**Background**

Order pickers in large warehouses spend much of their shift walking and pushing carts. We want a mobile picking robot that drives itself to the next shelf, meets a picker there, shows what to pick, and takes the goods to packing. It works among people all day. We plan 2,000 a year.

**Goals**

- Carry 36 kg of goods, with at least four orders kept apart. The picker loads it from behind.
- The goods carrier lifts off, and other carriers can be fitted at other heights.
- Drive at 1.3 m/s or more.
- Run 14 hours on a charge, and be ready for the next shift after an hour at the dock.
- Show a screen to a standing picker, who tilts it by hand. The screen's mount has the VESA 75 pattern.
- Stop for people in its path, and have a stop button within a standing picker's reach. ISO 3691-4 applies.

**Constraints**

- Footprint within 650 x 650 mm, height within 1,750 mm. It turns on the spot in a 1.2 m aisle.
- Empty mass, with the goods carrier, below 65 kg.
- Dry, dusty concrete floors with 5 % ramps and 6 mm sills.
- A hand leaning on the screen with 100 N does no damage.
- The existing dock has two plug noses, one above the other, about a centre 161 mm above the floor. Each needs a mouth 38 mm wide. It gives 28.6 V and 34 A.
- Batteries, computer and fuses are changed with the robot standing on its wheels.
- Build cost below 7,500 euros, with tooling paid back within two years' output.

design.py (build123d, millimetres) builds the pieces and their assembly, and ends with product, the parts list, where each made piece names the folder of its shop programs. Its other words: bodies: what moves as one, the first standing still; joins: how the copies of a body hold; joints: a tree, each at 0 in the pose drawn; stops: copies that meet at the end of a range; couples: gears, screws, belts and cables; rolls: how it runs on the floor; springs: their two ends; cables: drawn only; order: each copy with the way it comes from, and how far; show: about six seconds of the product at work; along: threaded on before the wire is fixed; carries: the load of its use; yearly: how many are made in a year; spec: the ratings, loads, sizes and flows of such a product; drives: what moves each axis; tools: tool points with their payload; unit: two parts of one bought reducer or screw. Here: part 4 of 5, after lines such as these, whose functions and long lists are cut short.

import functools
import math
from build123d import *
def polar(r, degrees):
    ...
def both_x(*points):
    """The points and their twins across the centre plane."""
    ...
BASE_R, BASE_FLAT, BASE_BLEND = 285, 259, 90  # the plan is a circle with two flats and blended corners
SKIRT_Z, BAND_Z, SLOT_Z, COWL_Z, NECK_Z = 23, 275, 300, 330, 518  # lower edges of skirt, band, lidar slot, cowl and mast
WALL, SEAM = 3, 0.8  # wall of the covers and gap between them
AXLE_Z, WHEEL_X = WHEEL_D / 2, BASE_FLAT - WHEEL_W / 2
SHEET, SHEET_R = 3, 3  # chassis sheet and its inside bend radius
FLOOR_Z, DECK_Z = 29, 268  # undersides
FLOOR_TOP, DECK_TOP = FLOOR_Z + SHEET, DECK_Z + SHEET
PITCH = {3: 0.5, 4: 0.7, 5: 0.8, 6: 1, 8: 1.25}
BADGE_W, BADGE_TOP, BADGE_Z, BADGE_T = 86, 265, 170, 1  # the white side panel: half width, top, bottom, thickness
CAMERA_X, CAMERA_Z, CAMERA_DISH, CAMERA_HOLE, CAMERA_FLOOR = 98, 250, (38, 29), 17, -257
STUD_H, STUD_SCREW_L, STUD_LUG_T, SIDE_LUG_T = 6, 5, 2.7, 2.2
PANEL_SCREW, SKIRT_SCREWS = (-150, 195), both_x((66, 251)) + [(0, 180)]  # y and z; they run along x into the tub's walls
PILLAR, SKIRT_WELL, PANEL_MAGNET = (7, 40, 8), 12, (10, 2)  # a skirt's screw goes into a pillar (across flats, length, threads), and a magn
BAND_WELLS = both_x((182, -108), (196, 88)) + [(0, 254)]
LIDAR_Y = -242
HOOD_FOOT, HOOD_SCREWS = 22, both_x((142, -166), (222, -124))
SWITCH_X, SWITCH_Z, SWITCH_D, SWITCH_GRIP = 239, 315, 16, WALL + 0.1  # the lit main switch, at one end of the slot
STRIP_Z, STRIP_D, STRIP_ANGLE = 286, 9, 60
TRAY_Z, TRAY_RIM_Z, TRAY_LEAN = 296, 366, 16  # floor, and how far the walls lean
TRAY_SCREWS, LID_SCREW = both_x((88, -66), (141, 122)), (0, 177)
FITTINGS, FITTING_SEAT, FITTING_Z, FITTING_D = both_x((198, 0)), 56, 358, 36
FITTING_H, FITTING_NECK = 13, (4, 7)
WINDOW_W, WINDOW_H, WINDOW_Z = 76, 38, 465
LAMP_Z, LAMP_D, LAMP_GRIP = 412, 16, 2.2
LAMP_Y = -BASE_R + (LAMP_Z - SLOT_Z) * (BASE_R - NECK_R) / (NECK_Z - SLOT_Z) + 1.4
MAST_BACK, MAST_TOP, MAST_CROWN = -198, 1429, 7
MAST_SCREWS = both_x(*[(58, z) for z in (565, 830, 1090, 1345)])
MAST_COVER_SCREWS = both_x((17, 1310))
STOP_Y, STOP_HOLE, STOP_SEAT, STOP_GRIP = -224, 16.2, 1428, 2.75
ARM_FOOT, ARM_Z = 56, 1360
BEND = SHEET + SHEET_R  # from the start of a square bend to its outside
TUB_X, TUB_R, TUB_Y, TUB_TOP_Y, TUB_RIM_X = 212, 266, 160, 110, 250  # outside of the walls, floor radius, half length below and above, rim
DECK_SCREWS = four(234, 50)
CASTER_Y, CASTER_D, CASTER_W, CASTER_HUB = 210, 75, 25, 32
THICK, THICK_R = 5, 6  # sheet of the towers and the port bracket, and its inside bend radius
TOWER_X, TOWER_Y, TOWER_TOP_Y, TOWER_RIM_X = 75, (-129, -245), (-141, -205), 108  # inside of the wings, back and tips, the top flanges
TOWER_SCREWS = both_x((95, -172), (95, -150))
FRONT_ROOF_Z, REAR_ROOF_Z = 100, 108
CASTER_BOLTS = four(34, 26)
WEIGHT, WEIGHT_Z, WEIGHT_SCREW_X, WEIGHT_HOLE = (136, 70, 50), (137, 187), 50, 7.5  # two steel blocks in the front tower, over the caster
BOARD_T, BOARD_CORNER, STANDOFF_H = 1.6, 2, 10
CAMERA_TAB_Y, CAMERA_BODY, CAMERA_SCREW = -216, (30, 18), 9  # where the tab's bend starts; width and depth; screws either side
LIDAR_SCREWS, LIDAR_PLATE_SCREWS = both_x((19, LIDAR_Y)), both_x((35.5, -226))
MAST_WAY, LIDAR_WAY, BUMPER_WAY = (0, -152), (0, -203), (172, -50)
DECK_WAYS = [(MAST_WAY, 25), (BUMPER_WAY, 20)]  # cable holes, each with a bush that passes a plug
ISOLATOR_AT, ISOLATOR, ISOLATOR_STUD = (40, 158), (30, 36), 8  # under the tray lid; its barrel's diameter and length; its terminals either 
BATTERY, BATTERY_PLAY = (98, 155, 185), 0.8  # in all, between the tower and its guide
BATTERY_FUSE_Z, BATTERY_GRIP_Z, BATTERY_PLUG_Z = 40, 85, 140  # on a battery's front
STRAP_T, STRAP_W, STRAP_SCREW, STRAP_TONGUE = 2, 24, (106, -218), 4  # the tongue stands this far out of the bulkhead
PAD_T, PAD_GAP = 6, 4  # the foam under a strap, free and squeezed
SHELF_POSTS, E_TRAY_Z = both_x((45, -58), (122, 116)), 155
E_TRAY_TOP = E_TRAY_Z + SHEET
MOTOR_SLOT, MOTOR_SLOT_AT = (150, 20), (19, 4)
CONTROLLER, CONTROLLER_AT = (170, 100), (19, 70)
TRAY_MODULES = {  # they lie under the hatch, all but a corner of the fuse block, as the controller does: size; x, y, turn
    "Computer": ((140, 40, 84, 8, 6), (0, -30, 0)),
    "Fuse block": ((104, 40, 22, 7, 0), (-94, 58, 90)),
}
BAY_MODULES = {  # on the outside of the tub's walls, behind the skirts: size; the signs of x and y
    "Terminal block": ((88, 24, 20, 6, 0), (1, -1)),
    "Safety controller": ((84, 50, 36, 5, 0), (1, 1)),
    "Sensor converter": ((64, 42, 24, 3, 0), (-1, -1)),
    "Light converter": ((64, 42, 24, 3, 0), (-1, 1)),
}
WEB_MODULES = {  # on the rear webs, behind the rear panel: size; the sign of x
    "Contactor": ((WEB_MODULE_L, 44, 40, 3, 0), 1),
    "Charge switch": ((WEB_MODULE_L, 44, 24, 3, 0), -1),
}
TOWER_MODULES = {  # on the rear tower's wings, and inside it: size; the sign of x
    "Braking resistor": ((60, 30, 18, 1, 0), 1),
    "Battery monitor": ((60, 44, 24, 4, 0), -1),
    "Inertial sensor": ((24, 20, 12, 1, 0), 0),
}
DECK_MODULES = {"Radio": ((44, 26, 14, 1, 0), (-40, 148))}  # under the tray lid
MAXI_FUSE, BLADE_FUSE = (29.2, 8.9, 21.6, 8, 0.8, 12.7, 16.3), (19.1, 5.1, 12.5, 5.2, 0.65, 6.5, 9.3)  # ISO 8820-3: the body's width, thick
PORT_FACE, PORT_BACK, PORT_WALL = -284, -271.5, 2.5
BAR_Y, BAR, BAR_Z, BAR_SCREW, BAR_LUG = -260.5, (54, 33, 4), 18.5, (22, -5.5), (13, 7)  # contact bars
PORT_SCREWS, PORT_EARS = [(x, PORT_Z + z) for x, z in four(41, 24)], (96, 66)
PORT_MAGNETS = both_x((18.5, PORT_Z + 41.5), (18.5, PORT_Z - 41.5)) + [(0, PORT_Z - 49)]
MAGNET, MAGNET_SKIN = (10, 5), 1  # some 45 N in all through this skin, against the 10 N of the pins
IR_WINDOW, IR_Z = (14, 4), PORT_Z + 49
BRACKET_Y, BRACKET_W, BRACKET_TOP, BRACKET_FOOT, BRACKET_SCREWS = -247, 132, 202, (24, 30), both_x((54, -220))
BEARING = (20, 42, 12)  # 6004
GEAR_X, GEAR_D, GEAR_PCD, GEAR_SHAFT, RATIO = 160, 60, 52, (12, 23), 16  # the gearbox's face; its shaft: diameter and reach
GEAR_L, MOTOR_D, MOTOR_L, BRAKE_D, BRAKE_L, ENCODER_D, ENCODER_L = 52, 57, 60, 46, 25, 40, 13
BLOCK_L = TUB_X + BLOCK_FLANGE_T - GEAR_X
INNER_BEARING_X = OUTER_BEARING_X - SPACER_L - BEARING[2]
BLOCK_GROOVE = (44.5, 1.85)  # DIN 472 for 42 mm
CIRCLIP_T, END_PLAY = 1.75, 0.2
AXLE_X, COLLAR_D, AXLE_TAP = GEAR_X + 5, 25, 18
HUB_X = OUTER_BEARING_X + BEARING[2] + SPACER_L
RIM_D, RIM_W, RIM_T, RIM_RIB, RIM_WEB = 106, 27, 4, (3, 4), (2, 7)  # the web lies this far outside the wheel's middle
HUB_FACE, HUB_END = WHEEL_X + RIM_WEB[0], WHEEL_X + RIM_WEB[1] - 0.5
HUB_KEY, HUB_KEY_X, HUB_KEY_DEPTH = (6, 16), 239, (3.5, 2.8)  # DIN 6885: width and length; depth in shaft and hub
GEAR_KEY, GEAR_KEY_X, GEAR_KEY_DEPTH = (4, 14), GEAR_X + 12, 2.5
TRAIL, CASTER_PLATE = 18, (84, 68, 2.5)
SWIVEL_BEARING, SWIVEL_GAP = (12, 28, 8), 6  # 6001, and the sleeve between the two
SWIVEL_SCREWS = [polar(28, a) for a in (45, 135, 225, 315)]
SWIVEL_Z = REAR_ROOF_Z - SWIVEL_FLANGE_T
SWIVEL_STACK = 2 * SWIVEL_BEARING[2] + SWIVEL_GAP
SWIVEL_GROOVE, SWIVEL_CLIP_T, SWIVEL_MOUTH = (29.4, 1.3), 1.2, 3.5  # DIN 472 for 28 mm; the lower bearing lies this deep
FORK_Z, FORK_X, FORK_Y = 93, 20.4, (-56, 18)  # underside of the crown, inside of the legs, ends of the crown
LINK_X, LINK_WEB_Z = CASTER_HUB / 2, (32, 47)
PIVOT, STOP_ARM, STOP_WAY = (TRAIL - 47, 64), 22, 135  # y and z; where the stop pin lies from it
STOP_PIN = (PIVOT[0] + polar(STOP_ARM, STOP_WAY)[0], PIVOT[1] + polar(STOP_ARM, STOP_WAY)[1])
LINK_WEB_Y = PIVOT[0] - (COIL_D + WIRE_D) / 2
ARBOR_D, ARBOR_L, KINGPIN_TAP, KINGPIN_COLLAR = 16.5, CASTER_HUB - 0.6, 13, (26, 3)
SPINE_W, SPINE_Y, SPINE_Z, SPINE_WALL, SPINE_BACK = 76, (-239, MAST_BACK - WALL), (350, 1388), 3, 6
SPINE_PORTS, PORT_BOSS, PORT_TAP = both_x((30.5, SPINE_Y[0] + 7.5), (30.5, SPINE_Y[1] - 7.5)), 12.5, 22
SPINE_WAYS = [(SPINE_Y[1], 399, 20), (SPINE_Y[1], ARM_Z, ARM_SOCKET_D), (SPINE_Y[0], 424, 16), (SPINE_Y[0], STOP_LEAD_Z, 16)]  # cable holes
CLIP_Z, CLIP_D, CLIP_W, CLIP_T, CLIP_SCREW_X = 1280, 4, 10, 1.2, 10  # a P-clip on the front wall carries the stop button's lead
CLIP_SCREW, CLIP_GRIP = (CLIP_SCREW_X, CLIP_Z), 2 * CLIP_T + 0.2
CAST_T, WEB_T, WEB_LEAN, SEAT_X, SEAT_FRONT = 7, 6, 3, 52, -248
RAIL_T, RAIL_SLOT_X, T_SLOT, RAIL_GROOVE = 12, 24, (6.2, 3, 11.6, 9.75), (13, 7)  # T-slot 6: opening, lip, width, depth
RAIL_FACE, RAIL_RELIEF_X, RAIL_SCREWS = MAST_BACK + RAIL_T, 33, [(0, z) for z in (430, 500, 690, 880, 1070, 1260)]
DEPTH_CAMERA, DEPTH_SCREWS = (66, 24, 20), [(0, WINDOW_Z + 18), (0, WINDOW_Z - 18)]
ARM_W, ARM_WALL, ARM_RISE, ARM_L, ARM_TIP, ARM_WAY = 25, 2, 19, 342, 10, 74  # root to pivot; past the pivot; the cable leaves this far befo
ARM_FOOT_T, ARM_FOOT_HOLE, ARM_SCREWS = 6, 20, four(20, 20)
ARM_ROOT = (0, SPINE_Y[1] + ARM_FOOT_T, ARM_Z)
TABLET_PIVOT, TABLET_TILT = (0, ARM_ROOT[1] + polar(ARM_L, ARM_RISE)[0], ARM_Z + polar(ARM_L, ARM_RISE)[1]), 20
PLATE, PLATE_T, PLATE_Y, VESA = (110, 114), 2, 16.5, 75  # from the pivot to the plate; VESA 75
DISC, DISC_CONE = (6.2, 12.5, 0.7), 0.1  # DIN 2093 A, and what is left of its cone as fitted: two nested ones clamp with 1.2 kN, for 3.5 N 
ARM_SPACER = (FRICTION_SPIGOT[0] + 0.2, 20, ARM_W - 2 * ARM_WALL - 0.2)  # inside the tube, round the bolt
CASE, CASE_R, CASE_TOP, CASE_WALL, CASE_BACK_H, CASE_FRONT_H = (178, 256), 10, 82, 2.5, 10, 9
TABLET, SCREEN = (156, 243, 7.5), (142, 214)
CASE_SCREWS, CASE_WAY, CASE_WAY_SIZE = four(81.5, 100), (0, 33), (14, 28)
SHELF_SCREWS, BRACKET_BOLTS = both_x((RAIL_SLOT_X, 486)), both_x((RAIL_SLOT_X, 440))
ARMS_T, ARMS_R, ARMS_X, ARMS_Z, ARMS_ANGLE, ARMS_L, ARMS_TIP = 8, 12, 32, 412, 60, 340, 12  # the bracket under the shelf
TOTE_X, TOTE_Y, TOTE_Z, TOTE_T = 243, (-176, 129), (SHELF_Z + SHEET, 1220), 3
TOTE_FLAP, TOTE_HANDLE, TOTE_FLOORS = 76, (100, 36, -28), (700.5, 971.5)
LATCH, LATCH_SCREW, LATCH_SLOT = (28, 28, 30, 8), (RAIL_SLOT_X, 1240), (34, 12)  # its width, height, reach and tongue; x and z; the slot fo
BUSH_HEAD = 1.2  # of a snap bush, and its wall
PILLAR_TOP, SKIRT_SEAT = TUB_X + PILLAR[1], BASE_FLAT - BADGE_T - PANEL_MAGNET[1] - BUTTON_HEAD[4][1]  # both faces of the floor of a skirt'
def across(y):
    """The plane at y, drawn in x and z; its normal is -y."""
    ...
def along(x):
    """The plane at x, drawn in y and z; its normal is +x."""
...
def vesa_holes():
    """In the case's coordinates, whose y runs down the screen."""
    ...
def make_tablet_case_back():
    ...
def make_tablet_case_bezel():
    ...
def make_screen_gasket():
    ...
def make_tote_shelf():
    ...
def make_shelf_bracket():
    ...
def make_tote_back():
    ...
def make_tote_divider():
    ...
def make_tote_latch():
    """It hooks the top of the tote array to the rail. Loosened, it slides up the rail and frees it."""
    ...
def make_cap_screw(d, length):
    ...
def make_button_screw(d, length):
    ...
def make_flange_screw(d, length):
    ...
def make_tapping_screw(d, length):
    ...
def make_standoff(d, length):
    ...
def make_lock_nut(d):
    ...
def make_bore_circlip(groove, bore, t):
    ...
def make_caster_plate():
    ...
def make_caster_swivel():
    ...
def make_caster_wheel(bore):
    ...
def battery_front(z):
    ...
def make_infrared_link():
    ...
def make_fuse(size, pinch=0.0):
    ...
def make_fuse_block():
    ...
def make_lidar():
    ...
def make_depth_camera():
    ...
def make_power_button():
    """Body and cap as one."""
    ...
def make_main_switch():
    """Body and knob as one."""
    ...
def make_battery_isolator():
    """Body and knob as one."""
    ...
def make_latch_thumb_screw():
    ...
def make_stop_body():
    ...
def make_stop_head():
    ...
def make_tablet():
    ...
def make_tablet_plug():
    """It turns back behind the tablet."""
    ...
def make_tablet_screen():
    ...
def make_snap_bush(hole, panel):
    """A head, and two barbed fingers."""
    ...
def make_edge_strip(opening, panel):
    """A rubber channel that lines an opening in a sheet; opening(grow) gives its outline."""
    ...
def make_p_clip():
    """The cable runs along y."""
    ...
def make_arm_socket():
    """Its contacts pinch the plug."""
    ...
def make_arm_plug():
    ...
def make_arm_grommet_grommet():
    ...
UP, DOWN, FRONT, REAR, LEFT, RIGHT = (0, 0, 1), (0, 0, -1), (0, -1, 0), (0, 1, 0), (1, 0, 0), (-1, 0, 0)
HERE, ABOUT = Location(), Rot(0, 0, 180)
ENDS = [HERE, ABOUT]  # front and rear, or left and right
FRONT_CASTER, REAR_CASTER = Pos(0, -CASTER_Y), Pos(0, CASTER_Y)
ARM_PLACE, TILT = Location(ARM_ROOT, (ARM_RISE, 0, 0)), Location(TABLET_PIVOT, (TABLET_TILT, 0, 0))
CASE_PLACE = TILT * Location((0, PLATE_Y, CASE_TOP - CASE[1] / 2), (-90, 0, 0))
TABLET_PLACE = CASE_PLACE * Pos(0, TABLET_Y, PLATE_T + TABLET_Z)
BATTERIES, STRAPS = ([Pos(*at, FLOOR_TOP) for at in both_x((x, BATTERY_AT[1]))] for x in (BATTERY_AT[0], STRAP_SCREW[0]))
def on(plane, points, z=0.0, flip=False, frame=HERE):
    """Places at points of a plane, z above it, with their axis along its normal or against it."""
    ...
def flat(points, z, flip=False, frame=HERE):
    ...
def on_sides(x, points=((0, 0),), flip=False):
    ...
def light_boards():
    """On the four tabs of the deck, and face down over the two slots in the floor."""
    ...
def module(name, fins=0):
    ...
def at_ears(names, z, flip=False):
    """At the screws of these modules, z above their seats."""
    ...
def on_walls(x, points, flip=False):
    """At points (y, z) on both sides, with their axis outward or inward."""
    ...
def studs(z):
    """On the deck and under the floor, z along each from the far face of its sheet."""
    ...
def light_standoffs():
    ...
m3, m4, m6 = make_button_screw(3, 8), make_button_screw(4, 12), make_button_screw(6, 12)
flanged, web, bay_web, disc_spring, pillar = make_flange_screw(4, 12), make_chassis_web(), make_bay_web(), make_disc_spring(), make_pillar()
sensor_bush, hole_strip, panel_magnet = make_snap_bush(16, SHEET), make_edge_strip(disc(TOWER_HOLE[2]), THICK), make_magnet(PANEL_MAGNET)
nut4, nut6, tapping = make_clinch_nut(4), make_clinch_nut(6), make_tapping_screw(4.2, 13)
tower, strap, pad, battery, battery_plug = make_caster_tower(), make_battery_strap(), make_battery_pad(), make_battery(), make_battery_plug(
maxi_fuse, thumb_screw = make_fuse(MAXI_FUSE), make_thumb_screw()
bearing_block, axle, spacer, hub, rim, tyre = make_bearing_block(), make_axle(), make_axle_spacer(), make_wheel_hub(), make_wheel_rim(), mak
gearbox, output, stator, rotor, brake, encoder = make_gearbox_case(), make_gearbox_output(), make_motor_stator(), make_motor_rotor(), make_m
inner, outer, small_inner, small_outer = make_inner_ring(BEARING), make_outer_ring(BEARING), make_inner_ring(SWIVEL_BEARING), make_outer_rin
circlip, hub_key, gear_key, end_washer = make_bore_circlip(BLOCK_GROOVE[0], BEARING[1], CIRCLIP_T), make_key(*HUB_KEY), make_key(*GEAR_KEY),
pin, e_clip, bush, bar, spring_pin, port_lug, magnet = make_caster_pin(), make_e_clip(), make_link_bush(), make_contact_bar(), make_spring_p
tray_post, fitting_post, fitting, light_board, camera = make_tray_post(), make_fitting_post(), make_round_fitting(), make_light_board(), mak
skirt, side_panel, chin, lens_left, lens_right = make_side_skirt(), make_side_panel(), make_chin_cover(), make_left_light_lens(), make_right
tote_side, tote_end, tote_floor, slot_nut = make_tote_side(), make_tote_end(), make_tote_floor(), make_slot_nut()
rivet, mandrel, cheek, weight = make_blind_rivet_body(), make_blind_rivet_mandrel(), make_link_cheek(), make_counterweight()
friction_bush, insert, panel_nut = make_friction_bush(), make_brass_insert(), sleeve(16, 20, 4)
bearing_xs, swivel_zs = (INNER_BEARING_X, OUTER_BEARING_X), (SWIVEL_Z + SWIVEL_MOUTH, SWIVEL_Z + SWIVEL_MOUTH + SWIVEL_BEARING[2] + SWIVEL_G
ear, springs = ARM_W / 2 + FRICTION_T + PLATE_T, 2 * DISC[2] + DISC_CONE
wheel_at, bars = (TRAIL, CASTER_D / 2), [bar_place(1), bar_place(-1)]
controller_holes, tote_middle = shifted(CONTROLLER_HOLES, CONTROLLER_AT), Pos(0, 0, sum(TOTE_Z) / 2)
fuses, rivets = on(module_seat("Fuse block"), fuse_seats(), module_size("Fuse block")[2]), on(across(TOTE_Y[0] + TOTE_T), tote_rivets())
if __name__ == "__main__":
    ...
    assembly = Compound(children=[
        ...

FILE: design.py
        *[p * nut4 for p in at_ears(WEB_MODULES, -SHEET, True)],  # Web nut
        *[p * nut4 for p in at_ears(TOWER_MODULES, -THICK, True)],  # Rear tower nut
        *[p * nut6 for p in on(across(TOWER_Y[0]), weight_screws(), 0, True)],  # Weight nut
        *[Pos(0, TOWER_Y[0] - THICK - WEIGHT[1] / 2, z) * weight for z in WEIGHT_Z],  # Counterweight
        *[p * make_cap_screw(6, 80) for p in on(across(TOWER_Y[0]), weight_screws(), THICK + WEIGHT[1])],  # Weight screw with thread lock
        FRONT_CASTER * Pos(0, 0, FRONT_ROOF_Z) * make_caster_plate(),  # Front caster plate-1
        FRONT_CASTER * Pos(0, 0, FRONT_ROOF_Z) * make_caster_swivel(),  # Front caster fork-1
        on(along(0), [wheel_at], frame=FRONT_CASTER)[0] * make_caster_wheel(8.2),  # Front caster wheel-1
        *[p * m6 for p in flat(CASTER_BOLTS, FRONT_ROOF_Z - CASTER_PLATE[2], True, FRONT_CASTER)],  # Caster screw with thread lock
        REAR_CASTER * Pos(0, 0, SWIVEL_Z) * make_swivel_housing(),  # Swivel housing-1
        *[REAR_CASTER * Pos(0, 0, z) * small_outer for z in swivel_zs],  # Swivel bearing outer ring
        *[REAR_CASTER * Pos(0, 0, z) * small_inner for z in swivel_zs],  # Swivel bearing inner ring
        REAR_CASTER * Pos(0, 0, swivel_zs[1] - SWIVEL_GAP) * make_swivel_spacer(),  # Swivel spacer-1
        REAR_CASTER * Pos(0, 0, swivel_zs[0] - END_PLAY - SWIVEL_GROOVE[1]) * make_bore_circlip(SWIVEL_GROOVE[0], SWIVEL_BEARING[1], SWIVEL_CLIP_T),  # Swivel circlip-1
        REAR_CASTER * Pos(0, 0, FORK_Z) * make_kingpin(),  # Kingpin-1
        REAR_CASTER * Pos(0, 0, swivel_zs[0] + SWIVEL_STACK) * sleeve(6.4, 18, 1.6),  # Kingpin washer-1
        REAR_CASTER * Pos(0, 0, swivel_zs[0] + SWIVEL_STACK + 1.6) * m6,  # Kingpin screw with thread lock-1
        REAR_CASTER * make_caster_fork(),  # Caster fork-1
        *[REAR_CASTER * along(x).location * cheek for x in (LINK_X, -LINK_X - SHEET)],  # Link cheek
        on(across(LINK_WEB_Y), [(0, LINK_WEB_Z[0])], frame=REAR_CASTER)[0] * make_link_web(),  # Link web-1
        *[p * bush for side in (1, -1) for p in on(along(side * (LINK_X + SHEET)), [PIVOT], 0, side < 0, REAR_CASTER)],  # Link bush
        *[p * pin for p in on(along(0), [PIVOT, STOP_PIN], frame=REAR_CASTER)],  # Caster pin
        *[p * e_clip for side in (1, -1) for p in on(along(side * (FORK_X + SHEET + 0.22)), [PIVOT, STOP_PIN], 0, side < 0, REAR_CASTER)],  # Pin clip
        on(along(-ARBOR_L / 2), [PIVOT], frame=REAR_CASTER)[0] * make_spring_arbor(),  # Spring arbor-1
        REAR_CASTER * Pos(0, *PIVOT) * make_caster_torsion_spring(),  # Caster torsion spring-1
        on(along(0), [wheel_at], frame=REAR_CASTER)[0] * make_caster_wheel(12.1),  # Rear caster wheel-1
        on(along(-LINK_X), [wheel_at], frame=REAR_CASTER)[0] * sleeve(8.2, 12, CASTER_HUB),  # Rear wheel sleeve-1
        on(along(LINK_X + SHEET), [wheel_at], frame=REAR_CASTER)[0] * make_button_screw(8, 50),  # Caster axle bolt-1
        on(along(-LINK_X - SHEET), [wheel_at], 0, True, REAR_CASTER)[0] * make_lock_nut(8),  # Caster axle nut-1
        *[p * m6 for p in flat(SWIVEL_SCREWS, REAR_ROOF_Z + SHEET, False, REAR_CASTER)],  # Swivel screw with thread lock
        *[p * bearing_block for p in on_sides(GEAR_X)],  # Bearing block
        *[p * axle for p in on_sides(AXLE_X)],  # Axle
        *[p * inner for x in bearing_xs for p in on_sides(x)],  # Axle bearing inner ring
        *[p * outer for x in bearing_xs for p in on_sides(x)],  # Axle bearing outer ring
        *[p * spacer for x in bearing_xs for p in on_sides(x + BEARING[2])],  # Axle spacer
        *[p * circlip for p in on_sides(INNER_BEARING_X - END_PLAY - BLOCK_GROOVE[1])],  # Block circlip
        *[p * gearbox for p in on_sides(GEAR_X)],  # Gearbox case
        *[p * output for p in on_sides(GEAR_X)],  # Gearbox output
        *[p * stator for p in on_sides(GEAR_X - GEAR_L)],  # Motor stator
        *[p * rotor for p in on_sides(GEAR_X - GEAR_L)],  # Motor rotor
        *[p * brake for p in on_sides(GEAR_X - GEAR_L - MOTOR_L)],  # Motor brake
        *[p * encoder for p in on_sides(GEAR_X - GEAR_L - MOTOR_L - BRAKE_L)],  # Motor encoder
        *[p * gear_key for p in on_sides(GEAR_KEY_X, [(GEAR_SHAFT[0] / 2 - GEAR_KEY_DEPTH, 0)])],  # Gearbox key
        *[p * make_cap_screw(5, 70) for p in on_sides(GEAR_X + BLOCK_L, gear_taps())],  # Gearbox screw with thread lock
        *[p * make_cap_screw(6, 16) for p in on_sides(GEAR_X + BLOCK_L, block_bolts())],  # Block screw with thread lock
        *[p * hub_key for p in on_sides(HUB_KEY_X, [(BEARING[0] / 2 - HUB_KEY_DEPTH[0], 0)])],  # Hub key
        *[p * hub for p in on_sides(HUB_X)],  # Wheel hub
        *[p * end_washer for p in on_sides(HUB_END)],  # Axle washer
        *[p * make_button_screw(8, 16) for p in on_sides(HUB_END + 2)],  # Axle end screw with thread lock
        *[p * rim for p in on_sides(WHEEL_X)],  # Wheel rim
        *[p * tyre for p in on_sides(WHEEL_X)],  # Tyre
        *[p * make_cap_screw(6, 16) for p in on_sides(WHEEL_X + RIM_WEB[1], wheel_bolts())],  # Wheel bolt with thread lock
        *[b * battery for b in BATTERIES],  # Battery
        *[b * battery_front(BATTERY_FUSE_Z).location * maxi_fuse for b in BATTERIES],  # Battery fuse
        *[b * battery_front(BATTERY_PLUG_Z).location * battery_plug for b in BATTERIES],  # Battery plug
        *[p * Pos(0, 0, BATTERY[2] + PAD_GAP - PAD_T) * pad for p in STRAPS],  # Battery pad
        *[p * strap for p in STRAPS],  # Battery strap
        *[p * thumb_screw for p in flat(both_x(STRAP_SCREW), FLOOR_TOP + STRAP_T)],  # Strap thumb screw
        HERE * make_charge_port_body(),  # Charge port body-1
        *[b * bar for b in bars],  # Contact bar
        *[p * spring_pin for b in bars for p in flat(bar_pins(), 0, False, b)],  # Charge pin
        *[p * make_tapping_screw(2.9, 13) for b in bars for p in flat(both_x(BAR_SCREW), 0, True, b)],  # Bar screw
        *[p * port_lug for b in bars for p in flat([BAR_LUG], 0, True, b)],  # Port ring terminal
        *[p * make_button_screw(4, 5) for b in bars for p in flat([BAR_LUG], -1, True, b)],  # Port terminal screw
        *[p * magnet for p in on(across(PORT_FACE + MAGNET_SKIN), PORT_MAGNETS, 0, True)],  # Port magnet
        on(across(PORT_FACE + PORT_WALL), [(0, IR_Z)])[0] * make_infrared_link(),  # Infrared link-1
        HERE * make_port_bracket(),  # Port bracket-1
        *[p * make_tapping_screw(4.2, 16) for p in on(across(BRACKET_Y + THICK), PORT_SCREWS, 0, True)],  # Port screw
        *[p * m4 for p in flat(BRACKET_SCREWS, FRONT_ROOF_Z + SHEET + THICK)],  # Bracket screw with thread lock
        *[p * tray_post for p in flat(SHELF_POSTS, FLOOR_TOP)],  # Tray post
        *[p * m6 for p in flat(SHELF_POSTS, FLOOR_Z, True) + flat(SHELF_POSTS, E_TRAY_TOP)],  # Tray post screw with thread lock
        HERE * make_electronics_tray(),  # Electronics tray-1
        Pos(*MOTOR_SLOT_AT, E_TRAY_Z) * make_edge_strip(rounded(*MOTOR_SLOT, 8), SHEET),  # Motor slot strip-1
        *[p * nut4 for p in at_ears(TRAY_MODULES, -SHEET, True)],  # Module nut
        *[p * make_standoff(3, STANDOFF_H) for p in flat(controller_holes, E_TRAY_Z)],  # Controller standoff
        Pos(*CONTROLLER_AT, E_TRAY_Z + STANDOFF_H) * make_motor_controller_board(),  # Motor controller board-1
        *[p * m3 for p in flat(controller_holes, E_TRAY_Z + STANDOFF_H + BOARD_T)],  # Controller screw
        module("Computer", 13),  # Computer-1
        module("Sensor converter", 7),  # Sensor converter-1
        module("Light converter", 7),  # Light converter-1
        module("Terminal block"),  # Terminal block-1
        module("Safety controller"),  # Safety controller-1
        *[p * m4 for p in at_ears(BAY_MODULES, SHEET)],  # Bay screw with thread lock
        module("Inertial sensor"),  # Inertial sensor-1
        module_seat("Fuse block") * make_fuse_block(),  # Fuse block-1
        fuses[0] * maxi_fuse,  # Charge fuse-1
        fuses[1] * make_fuse(BLADE_FUSE),  # Drive fuse-1
        fuses[2] * make_fuse(BLADE_FUSE),  # Logic fuse-1
        *[p * m4 for p in at_ears(TRAY_MODULES, SHEET)],  # Module screw with thread lock
        module("Contactor"),  # Contactor-1
        module("Braking resistor", 7),  # Braking resistor-1
        module("Battery monitor"),  # Battery monitor-1
        module("Charge switch", 7),  # Charge switch-1
        *[p * m4 for p in at_ears(WEB_MODULES, SHEET)],  # Web screw with thread lock
        *[p * m4 for p in at_ears(TOWER_MODULES, SHEET)],  # Rear tower screw with thread lock
        HERE * make_deck(),  # Deck-1
        *[p * nut4 for p in flat(BAND_WELLS, DECK_Z, True) + at_ears(DECK_MODULES, -SHEET, True) + flat(LIDAR_PLATE_SCREWS, DECK_TOP)],  # Deck nut
        *[p * make_standoff(3, STUD_H) for p in studs(0)],  # Lug standoff
        *[p * make_flange_screw(3, STUD_SCREW_L) for p in studs(STUD_H)],  # Lug screw
        *[p * make_standoff(4, TRAY_Z - WALL - DECK_Z) for p in flat(TRAY_SCREWS + [LID_SCREW], DECK_Z)],  # Shell standoff
        *[p * make_standoff(3, STANDOFF_H) for p in light_standoffs()],  # Light standoff
        *[p * light_board for p in light_boards()],  # Light board
        *[p * Pos(0, 0, STANDOFF_H + BOARD_T) * m3 for p in light_standoffs()],  # Light screw
        Pos(*BUMPER_WAY, DECK_TOP) * make_snap_bush(DECK_WAYS[1][1], SHEET),  # Deck bush-1
        flat([MAST_WAY], DECK_Z, True)[0] * make_snap_bush(DECK_WAYS[0][1], SHEET),  # Mast way bush-1
        *[p * sensor_bush for p in on(across(SPINE_Y[0]), [(0, z) for _, z, _ in SPINE_WAYS[2:]])],  # Sensor cable bush
        Pos(0, 0, DECK_Z - SHEET) * make_lidar_plate(),  # Lidar plate-1
        Pos(0, LIDAR_Y, DECK_Z) * make_lidar(),  # Lidar scanner-1
        *[p * m3 for p in flat(LIDAR_SCREWS, DECK_Z - SHEET, True)],  # Lidar screw with nylon patch
        *[p * m4 for p in flat(LIDAR_PLATE_SCREWS, DECK_Z - SHEET, True)],  # Lidar plate screw with thread lock
        *[p * camera for p in on(across(CAMERA_TAB_Y - BEND), both_x((CAMERA_X, CAMERA_Z)))],  # Camera
        *[p * m3 for p in on(across(CAMERA_TAB_Y - SHEET_R), camera_screws(), 0, True)],  # Camera screw
        module("Radio"),  # Radio-1
        *[p * m4 for p in at_ears(DECK_MODULES, SHEET)],  # Radio screw
        Pos(*ISOLATOR_AT, DECK_TOP) * make_battery_isolator(),  # Battery isolator-1
        Pos(*ISOLATOR_AT, DECK_Z - 5) * sleeve(ISOLATOR[0], ISOLATOR[0] + 8, 5),  # Isolator nut-1
        *[p * fitting_post for p in flat(FITTINGS, DECK_TOP)],  # Fitting post
        *[p * m6 for p in flat(FITTINGS, DECK_Z, True)],  # Fitting post screw with thread lock
        *[p * m4 for p in flat(DECK_SCREWS, DECK_TOP)],  # Deck screw with thread lock
        *[p * m6 for p in flat(TOWER_SCREWS, DECK_TOP, False, ABOUT)],  # Tower screw with thread lock
        HERE * make_front_panel(),  # Front panel-1
        ABOUT * make_rear_panel(),  # Rear panel-1
        *[end * lens_left for end in ENDS],  # Left light lens
        *[end * lens_right for end in ENDS],  # Right light lens
        *[end * chin for end in ENDS],  # Chin cover
        *[end * skirt for end in ENDS],  # Side skirt
        *[end * along(BASE_FLAT - BADGE_T).location * side_panel for end in ENDS],  # Side panel
        *[p * panel_magnet for p in on_walls(BASE_FLAT - BADGE_T, SKIRT_SCREWS, True)],  # Side panel magnet
        *[p * pillar for p in on_walls(TUB_X, SKIRT_SCREWS)],  # Skirt pillar with thread lock
        *[p * make_flange_screw(4, 8) for p in on_walls(SKIRT_SEAT, SKIRT_SCREWS)],  # Skirt screw
        *[p * flanged for p in on_walls(TUB_X + SIDE_LUG_T, panel_screws())],  # Panel screw
        HERE * make_band(),  # Band-1
        Rot(0, 0, -90 - STRIP_ANGLE) * make_bumper_strip(),  # Bumper strip-1
        *[p * flanged for p in flat(BAND_WELLS, DECK_TOP + WALL)],  # Band screw
        HERE * make_lidar_hood(),  # Lidar hood-1
        *[p * tapping for p in flat(HOOD_SCREWS, SLOT_Z + WALL)],  # Hood screw
        switch_seat().location * make_main_switch(),  # Main switch-1
        on(switch_seat(), [(0, 0)], -SWITCH_GRIP, True)[0] * panel_nut,  # Main switch nut-1
        HERE * make_mast_coupling(),  # Mast coupling-1
        HERE * make_mast_spine(),  # Mast spine-1
        *[p * make_cap_screw(8, 25) for p in flat(SPINE_PORTS, SPINE_Z[0] - CAST_T, True)],  # Spine screw with thread lock
        *[p * make_cap_screw(6, 20) for p in flat(TOWER_SCREWS, DECK_TOP + CAST_T - 0.5)],  # Coupling screw with thread lock
        on(across(SPINE_Y[0]), [(0, WINDOW_Z)])[0] * make_depth_camera(),  # Depth camera-1
        *[p * m3 for p in on(across(SPINE_Y[0] - SHEET), DEPTH_SCREWS)],  # Depth camera screw
        HERE * make_top_shell(),  # Top shell-1
        HERE * make_neck_window(),  # Neck window-1
        on(across(LAMP_Y), [(0, LAMP_Z)])[0] * make_power_button(),  # Power button-1
        on(across(LAMP_Y + LAMP_GRIP), [(0, LAMP_Z)], 0, True)[0] * panel_nut,  # Power button nut-1
        *[p * flanged for p in flat(TRAY_SCREWS, TRAY_Z)],  # Shell screw
        *[p * fitting for p in flat(FITTINGS, FITTING_Z)],  # Round fitting
        *[p * make_cap_screw(6, 20) for p in flat(FITTINGS, FITTING_Z + FITTING_NECK[1])],  # Fitting screw
        HERE * make_tray_lid(),  # Tray lid-1
        Pos(*LID_SCREW, TRAY_Z) * thumb_screw,  # Lid thumb screw-1
        HERE * make_mast_rear_cover(),  # Mast rear cover-1
        *[p * flanged for p in on(across(MAST_BACK), MAST_COVER_SCREWS, 0, True)],  # Rear cover screw
        HERE * make_mast_front_cover(),  # Mast front cover-1
        *[on(across(mast_boss_end(*p) + WALL), [p], 0, True)[0] * tapping for p in MAST_SCREWS],  # Mast cover screw
        Pos(0, STOP_Y, STOP_SEAT) * make_stop_body(),  # Emergency stop body-1
        Pos(0, STOP_Y, STOP_SEAT) * make_stop_head(),  # Emergency stop button-1
        Pos(0, STOP_Y, STOP_SEAT - STOP_GRIP - 4) * panel_nut,  # Emergency stop nut-1
        HERE * make_shelf_rail(),  # Shelf rail-1
        *[p * make_cap_screw(6, 16) for p in on(across(RAIL_FACE - RAIL_GROOVE[1]), RAIL_SCREWS, 0, True)],  # Rail screw with thread lock
        on(across(SPINE_Y[1]), [(0, ARM_Z)], 0, True)[0] * make_arm_socket(),  # Arm socket-1
        on(across(SPINE_Y[1]), [(0, ARM_Z)], -BUSH_HEAD, True)[0] * make_arm_plug(),  # Arm plug-1
        on(across(SPINE_Y[0]), [(0, CLIP_Z)])[0] * make_p_clip(),  # Cable clip-1
        on(across(SPINE_Y[0]), [CLIP_SCREW], CLIP_GRIP)[0] * make_flange_screw(4, 8),  # Clip screw-1
        on(across(SPINE_Y[1]), [(0, SPINE_WAYS[0][1])], 0, True)[0] * make_snap_bush(SPINE_WAYS[0][2], SPINE_BACK),  # Spine foot bush-1
        on(across(SPINE_Y[1]), [(0, ARM_Z)], 0, True)[0] * make_arm_foot(),  # Arm foot-1
        ARM_PLACE * make_tablet_arm(),  # Tablet arm-1
        flat([(0, ARM_L - ARM_WAY)], -ARM_W / 2, True, ARM_PLACE)[0] * make_arm_grommet_grommet(),  # Arm grommet-1
        *[p * make_cap_screw(5, 12) for p in on(across(ARM_ROOT[1]), shifted(ARM_SCREWS, (0, ARM_Z)), 0, True)],  # Arm screw with thread lock
        TILT * make_tablet_clevis(),  # Tablet clevis-1
        TILT * Location((0, PLATE_Y, 0), (-90, 0, 0)) * make_tablet_plate(),  # Tablet plate-1
        *[p * friction_bush for side in (1, -1) for p in on(along(side * ARM_W / 2), [(0, 0)], 0, side < 0, TILT)],  # Friction bush
        on(along(-ARM_SPACER[2] / 2), [(0, 0)], frame=TILT)[0] * make_arm_spacer(),  # Arm spacer-1
        *[p * disc_spring for side in (1, -1) for k in (0, 1) for p in on(along(side * (ear + k * DISC[2])), [(0, 0)], 0, side < 0, TILT)],  # Disc spring
        on(along(ear + springs), [(0, 0)], frame=TILT)[0] * make_cap_screw(6, 45),  # Tilt bolt-1
        on(along(-ear - springs), [(0, 0)], 0, True, TILT)[0] * make_lock_nut(6),  # Tilt nut-1
        CASE_PLACE * Pos(0, 0, PLATE_T) * make_tablet_case_back(),  # Tablet case back-1
        *[p * insert for p in flat(vesa_holes(), PLATE_T, True, CASE_PLACE)],  # Case insert
        TABLET_PLACE * make_tablet(),  # Tablet-1
        TABLET_PLACE * Pos(0, 0, TABLET[2] - 1) * make_tablet_screen(),  # Tablet screen-1
        TABLET_PLACE * make_tablet_plug(),  # Tablet plug-1
        TABLET_PLACE * Pos(0, 0, TABLET[2]) * make_screen_gasket(),  # Screen gasket-1
        CASE_PLACE * Pos(0, 0, PLATE_T + CASE_BACK_H) * make_tablet_case_bezel(),  # Tablet case bezel-1
        *[p * make_tapping_screw(2.9, 13) for p in flat(CASE_SCREWS, PLATE_T, True, CASE_PLACE)],  # Case screw
        *[p * make_button_screw(4, 8) for p in flat(vesa_holes(), 0, True, CASE_PLACE)],  # Plate screw
        HERE * make_tote_shelf(),  # Tote shelf-1
        HERE * make_shelf_bracket(),  # Shelf bracket-1
        *[p * Rot(0, 0, 90) * slot_nut for p in on(across(RAIL_FACE - T_SLOT[1]), SHELF_SCREWS + BRACKET_BOLTS + [LATCH_SCREW], 0, True)],  # Slot nut
        *[p * m6 for p in on(across(RAIL_FACE + SHEET), SHELF_SCREWS, 0, True)],  # Shelf screw with thread lock
        *[p * make_cap_screw(6, 16) for p in on(across(RAIL_FACE + ARMS_T), BRACKET_BOLTS, 0, True)],  # Shelf bolt with thread lock
        *[tote_middle * Rot(0, turn, 0) * tote_side for turn in (0, 180)],  # Tote side
        tote_middle * across(TOTE_Y[0] + 2 * TOTE_T).location * make_tote_back(),  # Tote back-1
        *[Location((0, 0, z), (0, turn, 0)) * tote_end for z, turn in zip(TOTE_Z, (0, 180))],  # Tote end
        *[Pos(0, 0, z) * tote_floor for z in TOTE_FLOORS],  # Tote floor
        along(-TOTE_T / 2).location * make_tote_divider(),  # Tote divider-1
        *[p * rivet for p in rivets],  # Tote rivet
        *[p * mandrel for p in rivets],  # Rivet mandrel
        HERE * make_tote_latch(),  # Tote latch-1
        on(across(RAIL_FACE + SHEET), [LATCH_SCREW], 0, True)[0] * make_latch_thumb_screw(),  # Latch thumb screw-1
    ])


def ids(name, *numbers):
    """Copies of a piece: the first n, or those from one number to another."""
    first, last = numbers if len(numbers) == 2 else (1, numbers[0] if numbers else 1)
    return [f"{name}-{k}" for k in range(first, last + 1)]


def each(number, *names):
    return [f"{name}-{number}" for name in names]

def made(name, material, finish, **more):
    return {name: {"folder": name.lower().replace(" ", "_"), "material": material, "finish": finish, **more}}


def unit(bought, material, finish, grams, **more):
    return {"bought": bought, "material": material, "finish": finish, "grams": grams, **more}


def standard(bought, *names):
    return {name: {"bought": bought} for name in names}


def flange_screw(d, length, grams):
    """For plastic covers: the flange spreads the load, and the patch locks it without a liquid that would craze them."""
    thread = {"male": True, "d": d, "pitch": PITCH[d], "from": [0, 0, 0], "to": [0, 0, -length]}
    return unit(f"flanged button head screw ISO 7380-2 M{d} x {length} with nylon patch", "zinc steel", "zinc steel", grams, threads=[thread])


def taps(points, d, z0, z1):
    return [{"male": False, "d": d, "pitch": PITCH[d], "from": [*p, z0], "to": [*p, z1]} for p in points]


def put(copies, way=None, travel=None, **more):
    return {"put": [copies] if isinstance(copies, str) else copies, **({"from": list(way), "travel": travel} if way else {}), **more}


def group(name, steps, way, travel, **more):
    """Builds a group aside, and brings it in."""
    return [{"group": name, "steps": steps}, put("@" + name, way, travel, **more)]


def joined(copies, to, how):
    return [[copy, to, how] for copy in copies]


def hinge(name, on_body, at, axis, **more):
    return {"name": name, "type": "hinge", "on": on_body, "moves": name, "at": list(at), "axis": list(axis), **more}


GEAR_MOTOR = "brushless gear motor 24 V 150 W 3000 rpm 0.48 N m, Hall sensors, planetary gearbox 16:1, spring-applied brake 0.5 N m, safety encoder 500 lines with two outputs"
FRONT_CASTOR = "swivel castor, top plate 84 x 68, 75 x 25 polyurethane, 75 kg"
REAR_WHEEL = "castor wheel 75 x 25 polyurethane with ball bearings and sleeve, bore 8, 75 kg"
STOP_BUTTON = "emergency stop button 16 mm, 34 mm low head, twist release, 2 NC"
POWER_BUTTON = "lit push button switch 16 mm, 24 V"
MAIN_SWITCH = "lit selector switch 16 mm, three positions (run, off, push), 24 V 8 A"
ISOLATOR_SWITCH = "rotary battery isolator switch 48 V 100 A, for a 30 mm hole"
BLIND_RIVET = "aluminium pop rivet 5 mm with dome head, for a grip of 6 mm"
TABLET_UNIT = "10 inch tablet computer, 5 V 8 W"
WHITE, GREY, BLACK, TOTE_GREY = "#ececee plastic", "#575963 plastic", "#191b1e plastic", "#3c3d42 plastic"
SHEET_AL, BAR_AL, PROFILE_AL = "aluminium 5052-H32", "aluminium 6061-T6", "aluminium 6063-T6"

PIECES = {
    **made("Chassis tub", SHEET_AL, "aluminium"), **made("Caster tower", SHEET_AL, "aluminium"), **made("Front caster roof", SHEET_AL, "aluminium"),
    **made("Chassis web", SHEET_AL, "aluminium"), **made("Rear caster roof", SHEET_AL, "aluminium"), **made("Deck", SHEET_AL, "aluminium"), **made("Electronics tray", SHEET_AL, "aluminium"),
    **made("Lidar plate", SHEET_AL, "aluminium"), **made("Port bracket", SHEET_AL, "aluminium"), **made("Battery strap", SHEET_AL, "aluminium"),
    **made("Battery pad", "foam", "black foam"), **made("Tray post", BAR_AL, "aluminium"), **made("Fitting post", BAR_AL, "aluminium"),
    **made("Bearing block", BAR_AL, "aluminium"), **made("Axle", "steel C45", "blackened steel"), **made("Axle spacer", "free-cutting steel 11SMnPb30", "blackened steel"),
    **made("Wheel hub", BAR_AL, "aluminium"), **made("Wheel rim", "aluminium A380", "aluminium"), **made("Tyre", "rubber NR", "#85857f rubber"),
    **made("Swivel housing", BAR_AL, "aluminium"), **made("Kingpin", "structural steel S355", "zinc steel"), **made("Swivel spacer", "free-cutting steel 11SMnPb30", "blackened steel"),
    **made("Caster fork", "mild steel S235", "zinc steel"), **made("Link cheek", "mild steel S235", "zinc steel"), **made("Link web", "mild steel S235", "zinc steel"),
    **made("Caster pin", "steel C45", "blackened steel"), **made("Spring arbor", "acetal (POM)", "white plastic"), **made("Caster torsion spring", "spring steel", "blackened steel"),
    **made("Charge port body", "PA6-GF30 V0", "#5f6269 plastic"), **made("Contact bar", "brass C260", "brass"),
    **made("Motor controller board", "FR4", "green"), **made("Light board", "FR4", "white"),
    **made("Front panel", "PC-ABS", BLACK), **made("Rear panel", "PC-ABS", BLACK), **made("Left light lens", "PC", "#cfe4ff plastic"), **made("Right light lens", "PC", "#cfe4ff plastic"),
    **made("Chin cover", "ABS", GREY), **made("Side skirt", "ABS", GREY), **made("Side panel", "ABS", WHITE), **made("Band", "ABS", "#4c4e56 plastic"),
    **made("Lidar hood", "ABS", "#c9c7c8 plastic"), **made("Top shell", "ABS", WHITE), **made("Tray lid", "ABS", WHITE), **made("Neck window", "PC", "#20223a plastic"),
    **made("Round fitting", BAR_AL, "aluminium"), **made("Mast coupling", "aluminium A380", "aluminium"), **made("Mast spine", PROFILE_AL, "aluminium"),
    **made("Shelf rail", PROFILE_AL, "aluminium"), **made("Mast rear cover", "ABS", WHITE), **made("Mast front cover", "ABS", WHITE),
    **made("Arm foot", BAR_AL, "#9a9c9e paint"), **made("Tablet arm", BAR_AL, "#9a9c9e paint"), **made("Arm spacer", BAR_AL, "aluminium"), **made("Tablet clevis", "stainless steel 304", "stainless steel"),
    **made("Tablet plate", "stainless steel 304", "stainless steel"), **made("Tablet case back", "PC-ABS", BLACK), **made("Tablet case bezel", "PC-ABS", BLACK), **made("Screen gasket", "foam", "black foam"),
    **made("Tote shelf", SHEET_AL, "#aab4bc paint"), **made("Shelf bracket", SHEET_AL, "#aab4bc paint"), **made("Tote latch", SHEET_AL, "#aab4bc paint"),
    **made("Tote side", "PP", TOTE_GREY), **made("Tote back", "PP", TOTE_GREY), **made("Tote end", "PP", TOTE_GREY), **made("Tote floor", "PP", TOTE_GREY), **made("Tote divider", "PP", TOTE_GREY),
    **made("Counterweight", "mild steel S235", "zinc steel"), **made("Bulkhead", SHEET_AL, "aluminium"), **made("Bay web", SHEET_AL, "aluminium"), **made("Friction bush", "acetal (POM)", "white plastic"),
    "Gearbox case": unit(GEAR_MOTOR, "steel", "blackened steel", 520, threads=taps(gear_taps(), 5, 0, -12)),
    "Gearbox output": unit(GEAR_MOTOR, "steel", "steel", 330),
    "Motor stator": unit(GEAR_MOTOR, "steel and copper", "black paint", 620),
    "Motor rotor": unit(GEAR_MOTOR, "steel", "steel", 280),
    "Motor brake": unit(GEAR_MOTOR, "steel", "zinc steel", 180),
    "Motor encoder": unit(GEAR_MOTOR, "PC", "black plastic", 25),
    "Front caster plate": unit(FRONT_CASTOR, "zinc steel", "zinc steel", 160),
    "Front caster fork": unit(FRONT_CASTOR, "zinc steel", "zinc steel", 190),
    "Front caster wheel": unit(FRONT_CASTOR, "polyurethane", "dark grey rubber", 90),
    "Rear caster wheel": unit(REAR_WHEEL, "polyurethane", "dark grey rubber", 90),
    "Rear wheel sleeve": unit(REAR_WHEEL, "steel", "steel", 15),
    "Link bush": unit("flanged composite bush 8 x 10 x 4, flange 15", "bronze", "bronze", 1.5),
    "Block circlip": unit("bore circlip DIN 472 42 x 1.75", "spring steel", "blackened steel", 5, flexible=True),
    "Swivel circlip": unit("bore circlip DIN 472 28 x 1.2", "spring steel", "blackened steel", 2, flexible=True),
    "Hub key": unit("parallel key DIN 6885 A 6 x 6 x 16", "steel C45", "steel", 4),
    "Gearbox key": unit("parallel key DIN 6885 A 4 x 4 x 14", "steel C45", "steel", 1.6),
    "Axle washer": unit("large washer ISO 7093 M8", "zinc steel", "zinc steel", 6),
    "Kingpin washer": unit("large washer ISO 7093 M6", "zinc steel", "zinc steel", 3),
    "Battery": unit("LiFePO4 battery 13.5 V 32 Ah with protection circuit, thermistor, fuse holder and keyed socket", "ABS", "#2a4f8f plastic", 4500),
    "Battery plug": unit("keyed battery plug 60 A, finger-safe, right angle, two poles and two signal contacts", "PA6", "grey plastic", 25),
    "Port ring terminal": unit("right-angle ring terminal M4, 6 mm2", "copper", "tin", 3),
    "Charge pin": unit("spring-loaded contact pin 10 A, solder mount", "brass", "gold", 0.6),
    "Infrared link": unit("infrared transceiver module 5 V", "PC", "black plastic", 1),
    "Computer": unit("fanless computer 24 V 20 W", "aluminium", "#2b2d30 paint", 750),
    "Sensor converter": unit("regulating buck-boost DC converter 24 V to 24 V 60 W, input 18 to 36 V", "aluminium", "aluminium", 130),
    "Light converter": unit("DC converter 24 V to 5 V 30 W", "aluminium", "aluminium", 130),
    "Contactor": unit("DC contactor 50 A with mirror contact, economised coil 24 V 1.5 W with diode", "PA6", "black plastic", 150),
    "Safety controller": unit("programmable safety controller 24 V 3 W: three sensor circuits, speed monitor for two encoders, field selection, feedback input, one instant and two delayed outputs 3 A", "PA6", "yellow plastic", 200),
    "Terminal block": unit("pluggable distribution terminal block, three rails, 32 V 10 A", "PA6", "grey plastic", 45),
    "Charge switch": unit("solid-state charge switch 32 V 60 A that blocks reverse current, with inhibit input", "aluminium", "aluminium", 110),
    "Battery monitor": unit("battery monitor with 100 A shunt, charge counter, two thermistor and voltage inputs, CAN", "PA6", "black plastic", 90),
    "Braking resistor": unit("aluminium-housed resistor 4.7 ohm, 50 W in short pulses", "aluminium", "aluminium", 50),
    "Battery isolator": unit(ISOLATOR_SWITCH, "PA6", "red plastic", 70, threads=[{"male": True, "d": ISOLATOR[0], "pitch": 1.5, "from": [0, 0, -14], "to": [0, 0, -0.5]}]),
    "Isolator nut": unit(ISOLATOR_SWITCH, "PA6", "black plastic", 3, threads=[{"male": False, "d": ISOLATOR[0], "pitch": 1.5, "from": [0, 0, 0], "to": [0, 0, 5]}]),
    "Main switch": unit(MAIN_SWITCH, "PC", "#6f7dff plastic", 12, threads=[{"male": True, "d": SWITCH_D, "pitch": 1, "from": [0, 0, -12], "to": [0, 0, -0.5]}]),
    "Main switch nut": unit(MAIN_SWITCH, "PA6", "grey plastic", 1.5, threads=[{"male": False, "d": SWITCH_D, "pitch": 1, "from": [0, 0, 0], "to": [0, 0, 4]}]),
    "Fuse block": unit("fuse block for one maxi and two standard blade fuses, with minus bus, 32 V 100 A", "PA6", "black plastic", 130),
    **{name: unit("maxi blade fuse 50 A 32 V", "PA6", "red plastic", 5.7) for name in ("Charge fuse", "Battery fuse")},
    "Drive fuse": unit("blade fuse 30 A 32 V", "PA6", "green plastic", 1.5),
    "Logic fuse": unit("blade fuse 7.5 A 32 V", "PA6", "brown plastic", 1.5),
    "Inertial sensor": unit("inertial sensor module 5 V, USB", "aluminium", "orange paint", 15),
    "Radio": unit("Wi-Fi radio module with antenna 5 V, USB", "ABS", "black plastic", 25),
    "Lidar scanner": unit("2D safety lidar scanner 270 degrees 20 m, switched protective fields to 5 m, two safety outputs, 24 V 4 W", "PC", "#15121c plastic", 130, threads=taps(shifted(LIDAR_SCREWS, (0, -LIDAR_Y)), 3, 0, 7)),
    "Camera": unit("USB camera with M12 lens 5 V 1 W", "aluminium", "black paint", 35, threads=taps(both_x((CAMERA_SCREW, -3)), 3, 0, 7)),
    "Depth camera": unit("stereo depth camera 5 V 2 W, USB", "aluminium", "black paint", 60),
    "Power button": unit(POWER_BUTTON, "PC", "#e6eeff plastic", 8, threads=[{"male": True, "d": 16, "pitch": 1, "from": [0, 0, -12], "to": [0, 0, -0.5]}]),
    "Power button nut": unit(POWER_BUTTON, "PA6", "grey plastic", 1.5, threads=[{"male": False, "d": 16, "pitch": 1, "from": [0, 0, 0], "to": [0, 0, 4]}]),
    "Bumper strip": unit("safety edge switch strip 9 mm with end caps, self-adhesive", "rubber", "#3f4148 rubber", 30),
    "Emergency stop body": unit(STOP_BUTTON, "PA6", "yellow plastic", 10, threads=[{"male": True, "d": 16, "pitch": 1, "from": [0, 0, -9.5], "to": [0, 0, -0.5]}]),
    "Emergency stop button": unit(STOP_BUTTON, "PA6", "red plastic", 6),
    "Emergency stop nut": unit(STOP_BUTTON, "PA6", "grey plastic", 1.5, threads=[{"male": False, "d": 16, "pitch": 1, "from": [0, 0, 0], "to": [0, 0, 4]}]),
    "Tablet": unit(TABLET_UNIT, "aluminium", "aluminium", 390),
    "Tablet screen": unit(TABLET_UNIT, "glass", "#dfeaf5 plastic", 90),
    "Tablet plug": unit("USB-C plug of the tablet's lead, 180 degrees, low profile", "PVC", "black plastic", 3),
    "Lidar screw with nylon patch": unit("button head screw ISO 7380 M3 x 8 with nylon patch", "zinc steel", "zinc steel", 0.6, threads=[{"male": True, "d": 3, "pitch": PITCH[3], "from": [0, 0, 0], "to": [0, 0, -8]}]),  # a liquid lock would crack the lidar's case
    **{name: unit("knurled thumb screw M4 x 10 with nylon patch, head 9.5 x 20", "aluminium", "aluminium", 4, threads=[{"male": True, "d": 4, "pitch": PITCH[4], "from": [0, 0, 0], "to": [0, 0, -10]}])
       for name in ("Lid thumb screw", "Strap thumb screw")},
    "Skirt pillar with thread lock": unit("hexagon standoff M4 x 40, male-female, stud 8", "zinc steel", "zinc steel", 13,
                                          threads=[{"male": True, "d": 4, "pitch": PITCH[4], "from": [0, 0, 0], "to": [0, 0, -PILLAR[2]]}, *taps([(0, 0)], 4, PILLAR[1], PILLAR[1] - PILLAR[2])]),
    "Latch thumb screw": unit("knurled thumb screw M6 x 12 with nylon patch, head 16 x 12", "zinc steel", "zinc steel", 21, threads=[{"male": True, "d": 6, "pitch": PITCH[6], "from": [0, 0, 0], "to": [0, 0, -12]}]),
    "Slot nut": unit("T-slot nut for profile, slot 6, M6, drop-in with ball, steel", "steel", "zinc steel", 5, threads=taps([(0, 0)], 6, 0.9, -5)),
    "Deck bush": unit("nylon snap-in cable bush for a 20 mm hole, 3 mm panel", "PA6", "black plastic", 0.9, flexible=True),
    "Arm socket": unit("snap-in panel socket, two poles, keyed, 5 V 3 A, for a 16 mm hole, 6 mm panel", "PA6", "black plastic", 3, flexible=True),
    "Arm plug": unit("moulded plug of the tablet's lead, two poles, keyed, 9 mm", "PVC", "black plastic", 2),
    "Mast way bush": unit("nylon snap-in cable bush for a 25 mm hole, 3 mm panel", "PA6", "black plastic", 1.1, flexible=True),
    "Sensor cable bush": unit("nylon snap-in cable bush for a 16 mm hole, 3 mm panel", "PA6", "black plastic", 0.7, flexible=True),
    "Spine foot bush": unit("nylon snap-in cable bush for a 20 mm hole, 6 mm panel", "PA6", "black plastic", 1, flexible=True),
    **{name: unit(f"rubber grommet edging for {t} mm sheet, cut to length", "rubber", "black rubber", grams, flexible=True)
       for name, t, grams in (("Motor slot strip", SHEET, 4), ("Wall window strip", SHEET, 2.5), ("Tower window strip", THICK, 3.5), ("Tower hole strip", THICK, 2.5))},
    "Cable clip": unit("nylon P-clip for a 4 mm cable, 10 wide, M4", "PA6", "white plastic", 0.6, flexible=True),
    "Disc spring": unit("disc spring DIN 2093 A, 12.5 x 6.2 x 0.7, 660 N", "spring steel 51CrV4", "blackened steel", 0.5),
    **{name: flange_screw(4, 12, 1.7) for name in ("Panel screw", "Band screw", "Shell screw", "Rear cover screw")},
    **{name: flange_screw(4, 8, 1.4) for name in ("Skirt screw", "Clip screw")},
    "Lug screw": flange_screw(3, STUD_SCREW_L, 0.6),
    "Arm grommet": unit("rubber grommet for a 16 mm hole, 16 x 13, 2 mm panel", "rubber", "black rubber", 1.1, flexible=True),
    "Tote rivet": unit(BLIND_RIVET, "aluminium AlMg3.5", "aluminium", 0.66, set=True),
    "Rivet mandrel": unit(BLIND_RIVET, "mild steel", "zinc steel", 0.67),
    **standard("BEARING 6004", "Axle bearing inner ring", "Axle bearing outer ring"),
    **standard("BEARING 6001", "Swivel bearing inner ring", "Swivel bearing outer ring"),
    **standard("CLINCH M4", "Floor nut", "Rim nut", "Bracket nut", "Module nut", "Deck nut", "Web nut", "Cover nut", "Bay nut", "Rear tower nut"),
    **standard("CLINCH M6", "Wall nut", "Tower nut", "Roof nut", "Weight nut"),
    **standard("STANDOFF M3x10", "Controller standoff", "Light standoff"),
    **standard("STANDOFF M3x6", "Lug standoff"),
    **standard("STANDOFF M4x25", "Shell standoff"),
    **standard("ISO7380 M3x8", "Controller screw", "Light screw", "Camera screw", "Depth camera screw"),
    **standard("ISO7380 M4x12", "Bracket screw with thread lock", "Module screw with thread lock", "Radio screw", "Deck screw with thread lock", "Bay screw with thread lock", "Rear tower screw with thread lock", "Lidar plate screw with thread lock", "Web screw with thread lock"),
    **standard("ISO7380 M6x12", "Caster screw with thread lock", "Kingpin screw with thread lock", "Swivel screw with thread lock", "Tray post screw with thread lock", "Fitting post screw with thread lock", "Tower screw with thread lock", "Shelf screw with thread lock"),
    **standard("ISO4762 M6x16", "Block screw with thread lock", "Wheel bolt with thread lock", "Rail screw with thread lock", "Shelf bolt with thread lock"),
    **standard("ISO4762 M6x20", "Coupling screw with thread lock", "Fitting screw"),
    **standard("TAPPING 4.2x13", "Hood screw", "Mast cover screw"),
    **standard("TAPPING 2.9x13", "Bar screw", "Case screw"),
    **{name: {"bought": bought} for name, bought in {
        "Port terminal screw": "ISO7380 M4x5", "Plate screw": "ISO7380 M4x8", "Axle end screw with thread lock": "ISO7380 M8x16", "Caster axle bolt": "ISO7380 M8x50", "Arm screw with thread lock": "ISO4762 M5x12",
        "Gearbox screw with thread lock": "ISO4762 M5x70", "Tilt bolt": "ISO4762 M6x45", "Weight screw with thread lock": "ISO4762 M6x80", "Spine screw with thread lock": "ISO4762 M8x25", "Tilt nut": "ISO7040 M6",
        "Caster axle nut": "ISO7040 M8", "Port screw": "TAPPING 4.2x16", "Pin clip": "DIN6799 7", "Case insert": "INSERT M4x6", "Port magnet": "MAGNET 10x5", "Side panel magnet": "MAGNET 10x2"}.items()},
}


def wheel_body(k):
    return (each(k, "Axle", "Gearbox output", "Gearbox key", "Hub key", "Wheel hub", "Axle washer", "Axle end screw with thread lock", "Wheel rim", "Tyre") + ids("Wheel bolt with thread lock", 3 * k - 2, 3 * k)
            + [copy for n in (k, k + 2) for copy in each(n, "Axle bearing inner ring", "Axle spacer")])


def rings(name, k):
    return each(k, f"{name} bearing inner ring", f"{name} bearing outer ring")


def drive_steps(k):
    out = LEFT if k == 1 else RIGHT
    inward = tuple(-v for v in out)
    shaft = [put(f"Axle-{k}"), put(rings("Axle", k), out, 80), put(f"Axle spacer-{k}", out, 70), put(rings("Axle", k + 2), out, 60)]
    motor = [put(each(k, "Gearbox case", "Gearbox output", "Motor stator", "Motor rotor", "Motor brake", "Motor encoder")), put(f"Gearbox key-{k}", DOWN, 30)]
    drive = [put(f"Bearing block-{k}"), *group(f"axle {k}", shaft, inward, 100), put(f"Block circlip-{k}", inward, 30), *group(f"gear motor {k}", motor, inward, 40),
             put(ids("Gearbox screw with thread lock", 4 * k - 3, 4 * k), out, 80), put(f"Axle spacer-{k + 2}", out, 40), put(f"Hub key-{k}", DOWN, 50), put(f"Wheel hub-{k}", out, 30),
             put(f"Axle washer-{k}", out, 10), put(f"Axle end screw with thread lock-{k}", out, 25)]
    wheel = [put(f"Wheel rim-{k}"), put(f"Tyre-{k}", out, 40)]
    return [*group(f"drive {k}", drive, out, 220), put(ids("Block screw with thread lock", 4 * k - 3, 4 * k), out, 50), *group(f"wheel {k}", wheel, out, 40), put(ids("Wheel bolt with thread lock", 3 * k - 2, 3 * k), out, 30)]


def tower_steps(k):
    nuts = [put(ids("Weight nut", 4), REAR, 10)] if k == 1 else [put(ids("Rear tower nut", 2 * n - 1, 2 * n), way, 10) for n, way in enumerate((RIGHT, LEFT, FRONT), 1)]
    return group(f"tower {k}", [put(f"Caster tower-{k}"), put(ids("Tower nut", 4 * k - 3, 4 * k), DOWN, 10), *nuts], UP, 250)


def web_steps(k):
    return group(f"web {k}", [put(f"Chassis web-{k}"), put(ids("Web nut", 2 * k - 1, 2 * k), FRONT, 10)], UP, 250)


def module_steps(names, screw, travel):
    """Each module comes square onto its seat, and so do its screws."""
    ways = [tuple(module_seat(name).z_dir) for name in names]
    return [step for k, (name, way) in enumerate(zip(names, ways), 1) for step in (put(f"{name}-1", way, travel), put(ids(screw, 2 * k - 1, 2 * k), way, travel))]


def battery_steps(k):
    return [*group(f"battery {k}", [put(f"Battery-{k}"), put(f"Battery fuse-{k}", FRONT, 20)], FRONT, 250),
            *group(f"strap {k}", [put(f"Battery strap-{k}"), put(f"Battery pad-{k}", DOWN, 200)], FRONT, 250), put(f"Strap thumb screw-{k}", UP, 15), put(f"Battery plug-{k}", FRONT, 30)]


def skirt_steps(k, out):
    three, inward = (3 * k - 2, 3 * k), tuple(-v for v in out)
    return [put(ids("Panel screw", 2 * k - 1, 2 * k), out, 60), put(f"Side skirt-{k}", out, 100), put(ids("Skirt screw", *three), out, 20),
            *group(f"side panel {k}", [put(f"Side panel-{k}"), put(ids("Side panel magnet", *three), inward, 10)], out, 10)]


def bar_steps(k):
    return group(f"contact {k}", [put(f"Contact bar-{k}"), put(ids("Charge pin", 5 * k - 4, 5 * k), FRONT, 10), put(f"Port ring terminal-{k}", REAR, 10), put(f"Port terminal screw-{k}", REAR, 20)], REAR, 25)


def light_steps(k):
    out = (*polar(1, light_ways()[k - 1]), 0)
    return [put(ids("Light standoff", 2 * k - 1, 2 * k), out, 15), put(f"Light board-{k}", out, 30), put(ids("Light screw", 2 * k - 1, 2 * k), out, 30)]


def panel_steps(k, name, out):
    inward = tuple(-v for v in out)
    return group(name.lower(), [put(f"{name}-1"), put(each(k, "Left light lens", "Right light lens"), inward, 160)], out, 200)


def tablet_steps():
    tablet = [put(each(1, "Tablet", "Tablet screen")), put("Tablet plug-1", tuple(-v for v in ALONG_SCREEN), 20)]
    case = [put("Tablet case back-1"), put(ids("Case insert", 4), BEHIND_SCREEN, 10), *group("plugged tablet", tablet, SCREEN_WAY, 20),
            put("Screen gasket-1", SCREEN_WAY, 10), put("Tablet case bezel-1", SCREEN_WAY, 25), put(ids("Case screw", 4), BEHIND_SCREEN, 20)]
    return group("tablet", [put("Tablet plate-1"), put("Tablet clevis-1", BEHIND_SCREEN, 10), *group("tablet case", case, SCREEN_WAY, 20), put(ids("Plate screw", 4), BEHIND_SCREEN, 15)], SCREEN_WAY, 40)


SCREEN_WAY = (0, *polar(1, TABLET_TILT))
BEHIND_SCREEN = tuple(-v for v in SCREEN_WAY)
ALONG_SCREEN, SWITCH_WAY = (0, *polar(1, TABLET_TILT + 90)), tuple(switch_seat().z_dir)
FUSES = each(1, "Charge fuse", "Drive fuse", "Logic fuse")
ORDER = [
    put("Chassis tub-1"), put(ids("Floor nut", 2) + ids("Rim nut", 4), DOWN, 20), put(ids("Light standoff", 9, 12) + ids("Lug standoff", 9, 20), UP, 20), put(ids("Lug screw", 9, 20), DOWN, 15),
    put(ids("Wall nut", 4) + ids("Cover nut", 5) + ids("Bay nut", 4), RIGHT, 20), put(ids("Wall nut", 5, 8) + ids("Cover nut", 6, 10) + ids("Bay nut", 5, 8), LEFT, 20),
    *web_steps(1), *web_steps(2), put("Bulkhead-1", UP, 250), put(ids("Bay web", 4), UP, 250), *tower_steps(1), *tower_steps(2),
    *group("front roof", [put("Front caster roof-1"), put(ids("Roof nut", 4), UP, 30), put(ids("Bracket nut", 2), DOWN, 10)], FRONT, 130), put("Rear caster roof-1", REAR, 130),
    put(["Tower hole strip-1", *ids("Wall window strip", 3, 4)], RIGHT, 15), put(["Tower hole strip-2", *ids("Wall window strip", 2)], LEFT, 15), put("Tower window strip-1", REAR, 15),
    put(each(1, "Front caster plate", "Front caster fork", "Front caster wheel"), DOWN, 90), put(ids("Caster screw with thread lock", 4), DOWN, 90),
